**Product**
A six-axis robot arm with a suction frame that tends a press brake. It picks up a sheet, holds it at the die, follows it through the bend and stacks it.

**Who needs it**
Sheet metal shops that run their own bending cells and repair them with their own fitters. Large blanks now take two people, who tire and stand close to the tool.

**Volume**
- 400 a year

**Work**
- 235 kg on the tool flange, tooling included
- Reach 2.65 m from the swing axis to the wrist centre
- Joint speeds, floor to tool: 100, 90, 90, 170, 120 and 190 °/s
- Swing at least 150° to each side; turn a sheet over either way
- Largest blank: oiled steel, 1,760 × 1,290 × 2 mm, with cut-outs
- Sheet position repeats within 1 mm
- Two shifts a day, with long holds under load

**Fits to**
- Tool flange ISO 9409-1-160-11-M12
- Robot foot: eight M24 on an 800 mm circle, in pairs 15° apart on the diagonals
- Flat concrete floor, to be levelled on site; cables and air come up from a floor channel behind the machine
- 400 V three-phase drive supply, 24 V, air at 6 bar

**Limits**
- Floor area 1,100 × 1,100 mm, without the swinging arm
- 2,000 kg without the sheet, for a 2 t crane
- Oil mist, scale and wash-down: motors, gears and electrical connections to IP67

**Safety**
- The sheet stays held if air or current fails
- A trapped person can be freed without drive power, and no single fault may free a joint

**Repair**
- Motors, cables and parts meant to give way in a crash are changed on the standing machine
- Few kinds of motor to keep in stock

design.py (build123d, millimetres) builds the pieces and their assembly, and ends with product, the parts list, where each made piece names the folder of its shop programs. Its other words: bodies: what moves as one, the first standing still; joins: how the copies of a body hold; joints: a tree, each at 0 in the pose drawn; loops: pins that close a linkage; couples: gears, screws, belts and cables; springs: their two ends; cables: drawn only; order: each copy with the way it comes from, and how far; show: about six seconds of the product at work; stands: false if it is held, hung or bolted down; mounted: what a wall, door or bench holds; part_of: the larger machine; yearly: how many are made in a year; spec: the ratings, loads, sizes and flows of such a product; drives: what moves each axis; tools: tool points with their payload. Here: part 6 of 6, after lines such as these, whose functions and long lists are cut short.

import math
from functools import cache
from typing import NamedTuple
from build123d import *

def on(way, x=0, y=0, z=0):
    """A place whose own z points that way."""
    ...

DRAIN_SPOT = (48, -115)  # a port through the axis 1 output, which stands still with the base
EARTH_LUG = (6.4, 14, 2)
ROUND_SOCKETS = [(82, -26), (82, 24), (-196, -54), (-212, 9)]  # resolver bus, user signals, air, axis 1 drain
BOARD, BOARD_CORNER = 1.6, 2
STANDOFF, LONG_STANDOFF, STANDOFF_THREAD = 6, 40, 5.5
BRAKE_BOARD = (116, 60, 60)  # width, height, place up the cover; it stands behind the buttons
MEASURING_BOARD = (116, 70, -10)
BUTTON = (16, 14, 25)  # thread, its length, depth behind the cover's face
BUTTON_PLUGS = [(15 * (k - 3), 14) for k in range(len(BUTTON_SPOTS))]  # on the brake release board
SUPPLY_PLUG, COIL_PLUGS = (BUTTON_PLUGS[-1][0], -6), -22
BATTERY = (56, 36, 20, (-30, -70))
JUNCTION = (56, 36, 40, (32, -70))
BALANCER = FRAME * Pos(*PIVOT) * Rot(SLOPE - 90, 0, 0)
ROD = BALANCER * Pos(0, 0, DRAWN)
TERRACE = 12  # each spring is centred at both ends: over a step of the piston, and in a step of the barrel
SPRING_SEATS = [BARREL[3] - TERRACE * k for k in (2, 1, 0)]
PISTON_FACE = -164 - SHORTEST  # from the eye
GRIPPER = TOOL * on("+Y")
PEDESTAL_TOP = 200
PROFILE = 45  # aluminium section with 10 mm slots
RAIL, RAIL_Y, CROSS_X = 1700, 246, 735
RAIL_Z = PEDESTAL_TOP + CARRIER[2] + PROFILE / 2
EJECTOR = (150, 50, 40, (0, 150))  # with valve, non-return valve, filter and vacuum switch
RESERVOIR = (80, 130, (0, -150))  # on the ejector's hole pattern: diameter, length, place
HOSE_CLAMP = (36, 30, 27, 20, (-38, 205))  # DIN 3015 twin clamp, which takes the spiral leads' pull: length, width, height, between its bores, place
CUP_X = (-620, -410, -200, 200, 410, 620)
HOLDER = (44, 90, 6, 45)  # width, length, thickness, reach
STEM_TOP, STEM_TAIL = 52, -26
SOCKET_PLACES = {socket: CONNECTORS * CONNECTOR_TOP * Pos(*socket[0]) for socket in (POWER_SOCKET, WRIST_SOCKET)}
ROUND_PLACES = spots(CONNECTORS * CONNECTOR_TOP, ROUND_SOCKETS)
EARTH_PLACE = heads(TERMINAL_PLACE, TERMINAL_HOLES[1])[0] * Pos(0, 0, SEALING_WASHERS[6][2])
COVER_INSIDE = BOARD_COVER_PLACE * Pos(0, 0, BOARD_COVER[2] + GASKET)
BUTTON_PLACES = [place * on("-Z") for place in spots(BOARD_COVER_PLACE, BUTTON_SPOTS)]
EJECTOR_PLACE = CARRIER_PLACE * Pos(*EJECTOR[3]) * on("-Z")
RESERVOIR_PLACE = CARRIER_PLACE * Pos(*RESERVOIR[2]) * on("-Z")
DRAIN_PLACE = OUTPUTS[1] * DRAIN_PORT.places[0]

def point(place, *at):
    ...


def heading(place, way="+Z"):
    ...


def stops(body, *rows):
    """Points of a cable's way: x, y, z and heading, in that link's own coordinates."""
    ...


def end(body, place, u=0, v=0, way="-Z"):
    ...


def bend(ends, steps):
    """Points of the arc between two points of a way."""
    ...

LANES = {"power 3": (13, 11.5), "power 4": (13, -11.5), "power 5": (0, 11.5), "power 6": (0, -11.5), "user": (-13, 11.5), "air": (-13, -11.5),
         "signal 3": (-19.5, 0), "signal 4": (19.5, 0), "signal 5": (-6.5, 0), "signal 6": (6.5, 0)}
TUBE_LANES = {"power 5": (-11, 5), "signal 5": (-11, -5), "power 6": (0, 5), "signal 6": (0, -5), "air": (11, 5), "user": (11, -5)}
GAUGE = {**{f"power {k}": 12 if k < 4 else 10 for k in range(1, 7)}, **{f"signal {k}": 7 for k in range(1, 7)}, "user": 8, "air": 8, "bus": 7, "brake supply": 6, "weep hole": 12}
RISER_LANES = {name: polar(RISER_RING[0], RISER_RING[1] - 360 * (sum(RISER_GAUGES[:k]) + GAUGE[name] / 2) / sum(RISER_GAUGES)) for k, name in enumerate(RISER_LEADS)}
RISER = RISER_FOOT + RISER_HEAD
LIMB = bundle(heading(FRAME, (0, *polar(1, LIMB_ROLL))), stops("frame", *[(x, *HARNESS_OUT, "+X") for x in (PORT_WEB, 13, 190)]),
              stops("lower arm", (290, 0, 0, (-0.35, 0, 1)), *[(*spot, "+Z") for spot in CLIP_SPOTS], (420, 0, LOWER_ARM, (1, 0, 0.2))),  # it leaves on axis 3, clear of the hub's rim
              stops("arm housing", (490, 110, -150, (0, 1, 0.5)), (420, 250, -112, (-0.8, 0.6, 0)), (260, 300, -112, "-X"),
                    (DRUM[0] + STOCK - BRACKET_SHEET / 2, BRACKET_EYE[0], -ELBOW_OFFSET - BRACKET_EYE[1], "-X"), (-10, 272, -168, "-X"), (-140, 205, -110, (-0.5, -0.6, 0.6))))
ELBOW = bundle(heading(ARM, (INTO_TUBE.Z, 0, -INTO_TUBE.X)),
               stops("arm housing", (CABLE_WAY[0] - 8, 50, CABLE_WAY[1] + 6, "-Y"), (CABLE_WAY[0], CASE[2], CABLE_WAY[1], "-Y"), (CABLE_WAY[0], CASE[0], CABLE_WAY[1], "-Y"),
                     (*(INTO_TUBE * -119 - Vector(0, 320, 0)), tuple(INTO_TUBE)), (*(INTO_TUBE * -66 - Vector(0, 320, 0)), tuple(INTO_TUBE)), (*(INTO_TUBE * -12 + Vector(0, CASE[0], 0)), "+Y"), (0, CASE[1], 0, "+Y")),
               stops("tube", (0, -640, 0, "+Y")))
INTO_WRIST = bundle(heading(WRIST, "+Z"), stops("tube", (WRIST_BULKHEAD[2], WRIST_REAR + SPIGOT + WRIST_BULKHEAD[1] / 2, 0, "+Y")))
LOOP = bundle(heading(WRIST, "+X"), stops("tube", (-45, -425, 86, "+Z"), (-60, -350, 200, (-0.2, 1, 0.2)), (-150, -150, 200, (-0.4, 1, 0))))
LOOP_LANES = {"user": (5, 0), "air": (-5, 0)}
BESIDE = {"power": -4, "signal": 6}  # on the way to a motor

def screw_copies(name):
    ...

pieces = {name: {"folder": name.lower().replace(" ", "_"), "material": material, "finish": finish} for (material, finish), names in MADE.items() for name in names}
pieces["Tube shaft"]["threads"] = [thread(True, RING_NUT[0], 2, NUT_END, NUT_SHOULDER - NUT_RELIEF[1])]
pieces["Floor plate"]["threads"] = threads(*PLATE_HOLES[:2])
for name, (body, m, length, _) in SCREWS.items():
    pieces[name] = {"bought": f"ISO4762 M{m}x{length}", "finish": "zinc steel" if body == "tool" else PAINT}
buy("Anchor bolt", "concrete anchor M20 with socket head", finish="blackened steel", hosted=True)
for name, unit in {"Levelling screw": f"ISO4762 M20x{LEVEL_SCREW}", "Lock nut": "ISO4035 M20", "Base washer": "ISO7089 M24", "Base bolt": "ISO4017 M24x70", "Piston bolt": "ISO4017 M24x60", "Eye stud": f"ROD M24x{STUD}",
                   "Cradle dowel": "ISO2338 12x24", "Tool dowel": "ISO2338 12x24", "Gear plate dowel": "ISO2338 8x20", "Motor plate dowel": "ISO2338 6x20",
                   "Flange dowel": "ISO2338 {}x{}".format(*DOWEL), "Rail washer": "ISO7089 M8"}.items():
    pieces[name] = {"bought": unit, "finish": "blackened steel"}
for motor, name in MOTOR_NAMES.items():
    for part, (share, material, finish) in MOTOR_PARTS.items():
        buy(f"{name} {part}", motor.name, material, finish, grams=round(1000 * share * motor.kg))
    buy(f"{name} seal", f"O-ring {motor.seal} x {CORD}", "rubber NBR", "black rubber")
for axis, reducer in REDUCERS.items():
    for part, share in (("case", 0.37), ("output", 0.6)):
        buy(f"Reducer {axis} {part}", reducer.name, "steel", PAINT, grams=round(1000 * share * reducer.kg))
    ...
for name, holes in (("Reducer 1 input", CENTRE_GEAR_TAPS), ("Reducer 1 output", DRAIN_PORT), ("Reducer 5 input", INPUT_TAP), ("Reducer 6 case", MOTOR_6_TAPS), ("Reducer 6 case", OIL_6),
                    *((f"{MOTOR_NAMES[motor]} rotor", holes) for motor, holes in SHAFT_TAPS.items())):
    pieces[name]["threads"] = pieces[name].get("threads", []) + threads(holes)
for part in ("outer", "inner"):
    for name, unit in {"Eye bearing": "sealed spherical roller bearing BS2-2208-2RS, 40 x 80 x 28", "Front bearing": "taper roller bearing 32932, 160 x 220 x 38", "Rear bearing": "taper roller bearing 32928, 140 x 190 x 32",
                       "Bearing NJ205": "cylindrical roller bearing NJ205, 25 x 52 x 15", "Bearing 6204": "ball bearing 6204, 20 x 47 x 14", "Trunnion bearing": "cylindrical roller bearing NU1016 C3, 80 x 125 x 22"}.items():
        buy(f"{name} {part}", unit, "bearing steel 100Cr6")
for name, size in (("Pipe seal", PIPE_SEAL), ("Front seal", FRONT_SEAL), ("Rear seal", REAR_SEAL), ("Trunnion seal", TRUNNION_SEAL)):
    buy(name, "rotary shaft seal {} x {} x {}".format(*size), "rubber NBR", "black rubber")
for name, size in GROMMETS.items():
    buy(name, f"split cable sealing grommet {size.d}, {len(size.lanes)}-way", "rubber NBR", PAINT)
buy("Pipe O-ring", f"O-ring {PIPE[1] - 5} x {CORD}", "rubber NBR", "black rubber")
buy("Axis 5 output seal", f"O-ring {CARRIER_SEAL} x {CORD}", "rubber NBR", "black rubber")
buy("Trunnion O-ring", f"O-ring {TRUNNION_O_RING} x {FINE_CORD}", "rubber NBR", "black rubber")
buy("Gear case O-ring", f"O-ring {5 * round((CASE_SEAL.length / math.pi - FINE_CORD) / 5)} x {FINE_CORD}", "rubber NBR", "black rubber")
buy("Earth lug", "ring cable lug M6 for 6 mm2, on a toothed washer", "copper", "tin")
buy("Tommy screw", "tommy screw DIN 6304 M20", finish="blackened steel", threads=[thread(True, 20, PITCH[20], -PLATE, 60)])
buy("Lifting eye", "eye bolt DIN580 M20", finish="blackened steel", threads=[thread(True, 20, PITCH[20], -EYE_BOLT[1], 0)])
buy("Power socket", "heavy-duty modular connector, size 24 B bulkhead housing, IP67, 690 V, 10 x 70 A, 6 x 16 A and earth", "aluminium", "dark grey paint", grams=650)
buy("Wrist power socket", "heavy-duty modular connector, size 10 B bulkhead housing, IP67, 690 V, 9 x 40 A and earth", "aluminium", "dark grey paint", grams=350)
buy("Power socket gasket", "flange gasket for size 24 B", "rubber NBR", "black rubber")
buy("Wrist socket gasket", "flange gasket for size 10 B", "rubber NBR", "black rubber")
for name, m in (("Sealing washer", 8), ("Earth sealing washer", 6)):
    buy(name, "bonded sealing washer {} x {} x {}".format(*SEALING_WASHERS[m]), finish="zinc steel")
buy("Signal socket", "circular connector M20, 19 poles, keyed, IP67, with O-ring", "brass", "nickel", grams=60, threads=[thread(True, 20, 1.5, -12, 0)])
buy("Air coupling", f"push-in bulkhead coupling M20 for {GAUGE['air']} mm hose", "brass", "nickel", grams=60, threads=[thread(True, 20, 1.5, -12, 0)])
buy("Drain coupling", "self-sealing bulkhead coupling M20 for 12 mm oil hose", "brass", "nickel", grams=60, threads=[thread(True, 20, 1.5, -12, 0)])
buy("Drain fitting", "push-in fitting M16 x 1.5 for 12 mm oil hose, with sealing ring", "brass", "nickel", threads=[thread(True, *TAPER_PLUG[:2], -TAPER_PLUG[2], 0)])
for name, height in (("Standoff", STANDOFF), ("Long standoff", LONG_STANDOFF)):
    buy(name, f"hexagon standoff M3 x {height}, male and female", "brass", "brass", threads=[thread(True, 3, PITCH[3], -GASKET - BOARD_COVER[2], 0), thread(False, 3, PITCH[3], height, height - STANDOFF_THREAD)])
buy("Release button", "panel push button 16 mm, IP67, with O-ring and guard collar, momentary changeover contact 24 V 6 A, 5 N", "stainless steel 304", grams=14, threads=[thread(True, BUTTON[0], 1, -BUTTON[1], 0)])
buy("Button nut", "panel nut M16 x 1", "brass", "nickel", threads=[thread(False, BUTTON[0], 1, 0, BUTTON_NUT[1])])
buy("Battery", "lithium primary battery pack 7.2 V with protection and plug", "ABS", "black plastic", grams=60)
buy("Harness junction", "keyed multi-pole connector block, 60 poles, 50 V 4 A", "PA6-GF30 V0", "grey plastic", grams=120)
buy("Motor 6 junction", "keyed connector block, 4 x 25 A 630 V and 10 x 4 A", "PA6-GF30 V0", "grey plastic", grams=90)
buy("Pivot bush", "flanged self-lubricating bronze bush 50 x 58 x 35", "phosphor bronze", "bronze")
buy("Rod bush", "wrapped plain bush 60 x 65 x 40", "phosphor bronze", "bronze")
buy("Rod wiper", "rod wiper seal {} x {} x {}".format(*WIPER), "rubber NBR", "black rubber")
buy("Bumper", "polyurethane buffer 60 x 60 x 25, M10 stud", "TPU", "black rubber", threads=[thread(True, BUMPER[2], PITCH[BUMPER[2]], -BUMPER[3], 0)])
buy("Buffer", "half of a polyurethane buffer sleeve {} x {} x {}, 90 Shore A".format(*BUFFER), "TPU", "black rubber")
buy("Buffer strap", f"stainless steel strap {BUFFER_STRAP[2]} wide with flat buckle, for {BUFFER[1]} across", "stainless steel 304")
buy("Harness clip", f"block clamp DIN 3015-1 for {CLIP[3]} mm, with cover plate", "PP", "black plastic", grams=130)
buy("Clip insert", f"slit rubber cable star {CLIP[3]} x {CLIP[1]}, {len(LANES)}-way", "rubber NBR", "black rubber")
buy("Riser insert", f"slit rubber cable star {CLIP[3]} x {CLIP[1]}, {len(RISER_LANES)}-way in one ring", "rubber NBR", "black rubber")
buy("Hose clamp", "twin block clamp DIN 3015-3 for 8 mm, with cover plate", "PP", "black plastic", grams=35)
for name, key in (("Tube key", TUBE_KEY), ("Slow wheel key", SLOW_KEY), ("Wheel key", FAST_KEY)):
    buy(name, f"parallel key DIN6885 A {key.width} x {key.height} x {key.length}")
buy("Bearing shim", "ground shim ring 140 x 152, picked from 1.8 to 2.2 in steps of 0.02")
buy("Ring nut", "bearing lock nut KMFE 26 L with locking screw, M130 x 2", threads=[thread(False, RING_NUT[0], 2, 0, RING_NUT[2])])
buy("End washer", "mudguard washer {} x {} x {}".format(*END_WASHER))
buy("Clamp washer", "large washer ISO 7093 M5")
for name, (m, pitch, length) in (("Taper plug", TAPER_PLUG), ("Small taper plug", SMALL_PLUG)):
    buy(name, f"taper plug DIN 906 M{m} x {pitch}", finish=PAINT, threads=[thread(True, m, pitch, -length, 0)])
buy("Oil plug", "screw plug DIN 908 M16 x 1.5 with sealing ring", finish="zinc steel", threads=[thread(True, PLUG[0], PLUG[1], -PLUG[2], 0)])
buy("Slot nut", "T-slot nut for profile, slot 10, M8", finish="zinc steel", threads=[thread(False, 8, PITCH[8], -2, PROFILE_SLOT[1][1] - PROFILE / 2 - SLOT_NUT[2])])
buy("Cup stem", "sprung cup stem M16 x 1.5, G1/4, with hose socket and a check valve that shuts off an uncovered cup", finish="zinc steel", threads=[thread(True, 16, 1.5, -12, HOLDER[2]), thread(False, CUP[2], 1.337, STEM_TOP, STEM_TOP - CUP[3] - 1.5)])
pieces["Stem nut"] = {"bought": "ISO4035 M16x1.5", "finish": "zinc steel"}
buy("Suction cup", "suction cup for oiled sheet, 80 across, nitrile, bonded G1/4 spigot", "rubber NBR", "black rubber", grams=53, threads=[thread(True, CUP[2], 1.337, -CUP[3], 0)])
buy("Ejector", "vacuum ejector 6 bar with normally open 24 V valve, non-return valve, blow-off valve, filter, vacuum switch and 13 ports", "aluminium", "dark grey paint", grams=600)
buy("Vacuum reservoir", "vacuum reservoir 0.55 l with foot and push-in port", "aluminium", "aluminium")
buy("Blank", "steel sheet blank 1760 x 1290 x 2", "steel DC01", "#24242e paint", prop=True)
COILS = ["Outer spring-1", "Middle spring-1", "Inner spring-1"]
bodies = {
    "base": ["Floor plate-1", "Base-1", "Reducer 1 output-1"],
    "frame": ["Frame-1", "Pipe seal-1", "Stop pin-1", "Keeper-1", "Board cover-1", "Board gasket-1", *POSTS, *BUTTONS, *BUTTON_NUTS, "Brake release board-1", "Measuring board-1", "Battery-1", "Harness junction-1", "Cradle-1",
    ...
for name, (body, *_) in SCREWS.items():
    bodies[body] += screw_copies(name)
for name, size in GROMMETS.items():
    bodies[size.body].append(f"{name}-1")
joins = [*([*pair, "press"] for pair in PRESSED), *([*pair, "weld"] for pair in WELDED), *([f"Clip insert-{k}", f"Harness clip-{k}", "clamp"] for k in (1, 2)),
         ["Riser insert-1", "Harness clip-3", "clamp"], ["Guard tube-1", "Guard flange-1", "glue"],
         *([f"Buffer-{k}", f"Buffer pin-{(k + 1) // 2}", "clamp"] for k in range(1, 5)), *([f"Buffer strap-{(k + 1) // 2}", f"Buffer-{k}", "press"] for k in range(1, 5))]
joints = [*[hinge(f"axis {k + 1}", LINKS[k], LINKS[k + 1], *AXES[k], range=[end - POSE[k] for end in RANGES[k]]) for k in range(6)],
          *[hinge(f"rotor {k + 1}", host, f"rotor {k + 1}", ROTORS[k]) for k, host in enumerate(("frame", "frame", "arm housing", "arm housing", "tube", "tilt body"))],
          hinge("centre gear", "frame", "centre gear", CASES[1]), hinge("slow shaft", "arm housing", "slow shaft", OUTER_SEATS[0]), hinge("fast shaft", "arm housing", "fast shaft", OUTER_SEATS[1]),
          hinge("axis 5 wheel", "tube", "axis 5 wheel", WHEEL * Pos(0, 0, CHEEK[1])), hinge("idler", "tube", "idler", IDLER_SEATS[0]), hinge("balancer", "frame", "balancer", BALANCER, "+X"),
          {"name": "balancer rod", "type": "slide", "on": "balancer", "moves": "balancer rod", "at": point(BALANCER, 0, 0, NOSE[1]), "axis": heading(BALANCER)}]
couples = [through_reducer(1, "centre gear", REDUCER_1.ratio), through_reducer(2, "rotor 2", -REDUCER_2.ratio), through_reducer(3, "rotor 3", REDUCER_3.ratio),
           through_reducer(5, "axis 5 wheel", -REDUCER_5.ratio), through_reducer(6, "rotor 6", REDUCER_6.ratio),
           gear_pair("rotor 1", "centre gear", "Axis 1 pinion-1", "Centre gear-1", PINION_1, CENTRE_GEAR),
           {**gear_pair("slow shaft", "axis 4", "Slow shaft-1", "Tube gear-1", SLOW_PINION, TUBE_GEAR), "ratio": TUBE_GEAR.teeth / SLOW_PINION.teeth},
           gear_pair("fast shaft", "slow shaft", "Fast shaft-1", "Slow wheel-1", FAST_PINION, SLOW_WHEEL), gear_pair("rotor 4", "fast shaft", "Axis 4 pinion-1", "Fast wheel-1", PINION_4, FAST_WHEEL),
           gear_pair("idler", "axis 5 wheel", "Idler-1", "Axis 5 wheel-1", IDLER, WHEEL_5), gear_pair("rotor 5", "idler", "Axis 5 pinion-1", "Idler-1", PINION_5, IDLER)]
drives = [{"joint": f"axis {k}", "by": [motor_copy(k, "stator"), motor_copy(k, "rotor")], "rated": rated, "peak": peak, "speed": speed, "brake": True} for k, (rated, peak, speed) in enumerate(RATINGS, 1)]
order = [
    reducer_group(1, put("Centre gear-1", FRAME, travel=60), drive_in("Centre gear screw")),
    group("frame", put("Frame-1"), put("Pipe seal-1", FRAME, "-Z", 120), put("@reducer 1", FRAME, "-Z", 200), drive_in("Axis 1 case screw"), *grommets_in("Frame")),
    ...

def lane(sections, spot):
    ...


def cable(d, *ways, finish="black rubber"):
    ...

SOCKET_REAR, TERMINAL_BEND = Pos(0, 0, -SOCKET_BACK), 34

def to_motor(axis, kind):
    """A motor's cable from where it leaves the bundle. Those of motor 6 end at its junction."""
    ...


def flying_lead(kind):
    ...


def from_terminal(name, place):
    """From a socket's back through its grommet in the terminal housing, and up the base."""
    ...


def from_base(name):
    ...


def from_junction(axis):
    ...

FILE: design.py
def up_the_arm(name):
    """A lead from the base first makes a half turn inside the pedestal."""
    half_turn = bend(lane(RISER[-1:], RISER_LANES[name]) + lane(LIMB[:1], LANES[name]), 6)[1:] if name in RISER_LANES else []
    return half_turn + lane(LIMB[1:-1 if "3" in name else None], LANES[name]) + (lane(ELBOW + INTO_WRIST, TUBE_LANES[name]) if name in TUBE_LANES else [])


def to_ejector(name):
    u = LOOP_LANES[name][0]  # from wrist to tool, lead and hose are spiral ones that stretch to 2 m over axes 5 and 6; drawn as their middle lines
    x, z = HOSE_CLAMP[4][0] + math.copysign(HOSE_CLAMP[3] / 2, u), PEDESTAL_TOP - HOSE_CLAMP[2] / 2
    return lane(LOOP, (u, 0)) + stops("tool", (-180 + u, 60, 20, (0.2, 1, 0.2)), (x - 50, 240, 60, (0.6, 1, 0.5)), (x, 290, z - 50, "+Z"), (x, 240, z, "-Y"), (x, EJECTOR[3][1] + EJECTOR[1] / 2, z, "-Y"))


def cup_hose(side, x):
    """From its port on the ejector's end, along the rail, to the cup's stem."""
    rank, way = [abs(cup) for cup in CUP_X[3:]].index(abs(x)), "+X" if x > 0 else "-X"
    sign, run, low = math.copysign(1, x), side * (RAIL_Y - 8 * rank), PEDESTAL_TOP - 5
    rows = [(sign * (EJECTOR[0] / 2 - 20), EJECTOR[3][1] + side * (20 - 8 * rank), low - 15, way), (sign * (95 + 8 * rank), side * 190, low - 5, (0, side, 0))][:2 - (side > 0)]
    if rank:
        rows += [(sign * 150, run, low - 3, way), (sign * 220, run, low + 13, way), (x - sign * 110, run, low + 13, way)]
    stem = side * (RAIL_Y + HOLDER[3]), RAIL_Z + PROFILE / 2 + STEM_TAIL
    return cable(6, stops("tool", *rows, (x - sign * 27, stem[0] - side * 16, low + 2, (sign, side * 0.6, 0)), (x, *stem, "+Z")), finish="#c8c8c8 plastic")


def lead(start, finish, *rows):
    return cable(4, start, stops("frame", *rows), finish)


def button_lead(button, plug):
    """Round the top edge of the board."""
    edge, top = BRAKE_BOARD[2] + BRAKE_BOARD[1] / 2, LONG_STANDOFF + 20
    return cable(3, end("frame", button * Pos(0, 0, -BUTTON[2])), end("frame", COVER_INSIDE * Pos(plug[0], edge, LONG_STANDOFF - 4), way="+Y"),
                 end("frame", COVER_INSIDE * Pos(plug[0], edge + 12, top - 12), way="+Z"), end("frame", COVER_INSIDE * Pos(plug[0], edge, top), way="-Y"), end("frame", BRAKE_PLUGS, *plug))


# The controller stands in a cabinet of its own, with the main switch, the fuses of every rail, the six drives, two monitored brake contactors in series, and the stop circuit, which cuts the drives and opens them.
#   400 V drive outputs, 45 A peak, axes 1 to 3: power socket, on 70 A contacts -> one screened cable a motor, 4 x 4 mm2.
#   400 V drive outputs, 22 A peak, axes 4 to 6: wrist power socket, on 40 A contacts -> one screened cable a motor, 4 x 2.5 mm2; for motor 6 by way of its junction.
#   24 V brake rail, 6 A, from the contactors: power socket -> brake release board -> each brake's button, at rest -> board -> harness junction -> that motor's signal cable -> brake.
#   A watch core takes the enable button's output back to the stop circuit, which allows no start while it is live.
#   24 V, 0.5 A, and the RS-485 bus: signal socket 1 -> measuring board -> harness junction -> each motor's signal cable -> resolver and thermistor.
#   Earth: power sockets -> 6 mm2 lead -> the base's earth screw, and each motor cable's earth core -> that motor's case -> its link.
#   7.2 V battery -> measuring board, which keeps the turn counts when the 24 V is off, and reports the battery's voltage.
#   24 V, 0.5 A, for the ejector's valves and vacuum switch: signal socket 2 -> user cable. Air at 6 bar: coupling -> ejector -> non-return valve -> reservoir and twelve hoses -> check valves -> cups.
#   Without current the ejector goes on sucking; without air the non-return valve and the reservoir keep the vacuum, and the switch stops the cell.
BRAKE_PLUGS = COVER_INSIDE * Pos(0, BRAKE_BOARD[2], LONG_STANDOFF + BOARD + 7)
MEASURING_PLUGS = COVER_INSIDE * Pos(0, MEASURING_BOARD[2], STANDOFF + BOARD + 7)
JUNCTION_SIDE = COVER_INSIDE * on("+Y", JUNCTION[3][0], JUNCTION[3][1] + JUNCTION[1] / 2, JUNCTION[2] - 6)
cables = [cable(GAUGE["power 1"], from_base("power 1"), stops("frame", (-55, 178, 408, (-1, 0.7, 0)), (-123, 200, 433, (-1, -0.4, 1))), to_motor(1, "power")),
          cable(GAUGE["power 2"], from_base("power 2"), stops("frame", (-63, 160, 400, (-1, 0.3, 0.2)), (-147, 190, 420, (-1, 0.3, 1))), to_motor(2, "power")),
          *[cable(GAUGE[f"power {axis}"], from_base(f"power {axis}"), up_the_arm(f"power {axis}"), to_motor(axis, "power")) for axis in range(3, 7)],
          cable(GAUGE["signal 1"], from_junction(1), stops("frame", (-165, 190, 490, "+Z")), to_motor(1, "signal")),
          cable(GAUGE["signal 2"], from_junction(2), stops("frame", (-165, 212, 470, "+Z")), to_motor(2, "signal")),
          *[cable(GAUGE[f"signal {axis}"], from_junction(axis), up_the_arm(f"signal {axis}"), to_motor(axis, "signal")) for axis in range(3, 7)],
          cable(GAUGE["brake supply"], from_base("brake supply"), stops("frame", (-107, 175, 460, (-1, 0.4, 1))), end("frame", BRAKE_PLUGS, *SUPPLY_PLUG)),
          cable(GAUGE["bus"], from_terminal("bus", ROUND_PLACES[0]), stops("frame", (-95, 113, 420, (-1, 0.1, 0.4))), end("frame", MEASURING_PLUGS, 34, -28)),
          cable(GAUGE["user"], from_terminal("user", ROUND_PLACES[1]), up_the_arm("user"), to_ejector("user")),
          cable(GAUGE["air"], end("base", ROUND_PLACES[2] * SOCKET_REAR), stops("base", (-160, -390, 10, (1, 0, -0.3)), (-75, -391, 7, "+X"), (-40, -355, 10, (0, 1, 0.2))), lane(RISER, RISER_LANES["air"]), up_the_arm("air"), to_ejector("air")),
          *[flying_lead(kind) for kind in BESIDE],
          cable(12, end("base", DRAIN_PLACE * Pos(0, 0, 25), way="+Z"),
                stops("base", (DRAIN_SPOT[0], -200, 14, "-Y"), (DRAIN_SPOT[0], -355, 7, "-Y"), (0, -404, 7, "-X"), (-165, -404, 7, "-X"), (ROUND_SOCKETS[3][0], -389.5, 57, "+Z")),
                end("base", ROUND_PLACES[3] * SOCKET_REAR, way="+Z"), finish="#c8c8c8 plastic"),  # axis 1 drains at the connector plate
          cable(8, end("tool", RESERVOIR_PLACE * Pos(0, 0, RESERVOIR[0] + 14), way="+Z"), stops("tool", (45, -120, 60, (1, 0.8, 0)), (105, 0, 70, "+Y"), (65, 125, 95, (-0.7, 0.6, 0.5))),
                end("tool", EJECTOR_PLACE * Pos(35, 0, EJECTOR[2])), finish="#c8c8c8 plastic"),
          *[cable(5, end("base", place * SOCKET_REAR, -8, 24, (-side, -0.5, -1)), end("base", EARTH_PLACE * Pos(side * EARTH_LUG[1] / 2, 0, EARTH_LUG[2]), way=(-side, -0.5, -0.4)), finish="#9acd32 plastic")
            for place, side in zip(SOCKET_PLACES.values(), (1, -1))],
          lead(end("frame", JUNCTION_SIDE, -8, 0, "+Z"), end("frame", BRAKE_PLUGS, BUTTON_PLUGS[4][0], COIL_PLUGS), (-178, 198, 514, "+Z")),
          *[button_lead(*ends) for ends in zip(BUTTON_PLACES, BUTTON_PLUGS)],
          lead(end("frame", JUNCTION_SIDE, 8, 0, "+Z"), end("frame", MEASURING_PLUGS, 8, 28), (-203, 200, 490, "+Z")),
          lead(end("frame", COVER_INSIDE * Pos(*BATTERY[3], BATTERY[2]), 0, -10, "+Z"), end("frame", MEASURING_PLUGS, -34, -28), (-204, 148, 436, "+Z")),
          *[cup_hose(side, x) for side in (1, -1) for x in CUP_X]]

product = {
    "name": "Six-axis press brake robot, 235 kg at 2.65 m, with suction frame",
    "yearly": 400,
    "pieces": pieces, "bodies": bodies, "joins": joins, "joints": joints, "couples": couples, "drives": drives, "order": order, "cables": cables,
    "loops": [{"between": ["balancer rod", "lower arm"], "at": point(ROD, 0, 0, 0), "axis": heading(ROD, "+X")}],
    "springs": [{"copy": name, "from": ["balancer", point(BALANCER, 0, 0, SPRING_SEATS[k])], "to": ["balancer rod", point(ROD, 0, 0, PISTON_FACE + TERRACE * k)]} for k, name in enumerate(COILS)],
    "tools": [{"on": "Tool flange-1", "at": point(GRIPPER, 0, 0, 0), "payload_kg": 235}],
    "stands": False, "mounted": ["Floor plate-1", *screw_copies("Anchor bolt")], "part_of": "press brake bending cell",
    "show": [{"move": {"axis 1": 32, "axis 2": -12, "axis 3": 45, "axis 4": 16, "axis 5": -33, "axis 6": -24}, "seconds": 1.5},
             {"move": {"axis 2": -4, "axis 3": 18, "axis 5": -50}, "seconds": 1},
             {"move": {"axis 1": -75, "axis 2": -30, "axis 3": 20, "axis 4": 16, "axis 5": -10, "axis 6": 66}, "seconds": 1.5},
             {"move": {"axis 1": -100, "axis 2": 5, "axis 3": 20, "axis 4": 196, "axis 5": 19, "axis 6": 66}, "seconds": 1.5},
             {"move": {f"axis {k}": 0 for k in range(1, 7)}, "seconds": 2}],
    # IP67: motors, gear cases, terminal housing, board compartment and the wrist ahead of its bulkhead are sealed. Base, arms and the guard round the plugs hold only sheathed leads and mated plugs, and drain.
    "spec": {"grams": 1605000, "volts": 400, "ip": 67, "mates": [["Tool flange-1", "PCD 160"], ["Base-1", "PCD 800"]]}}
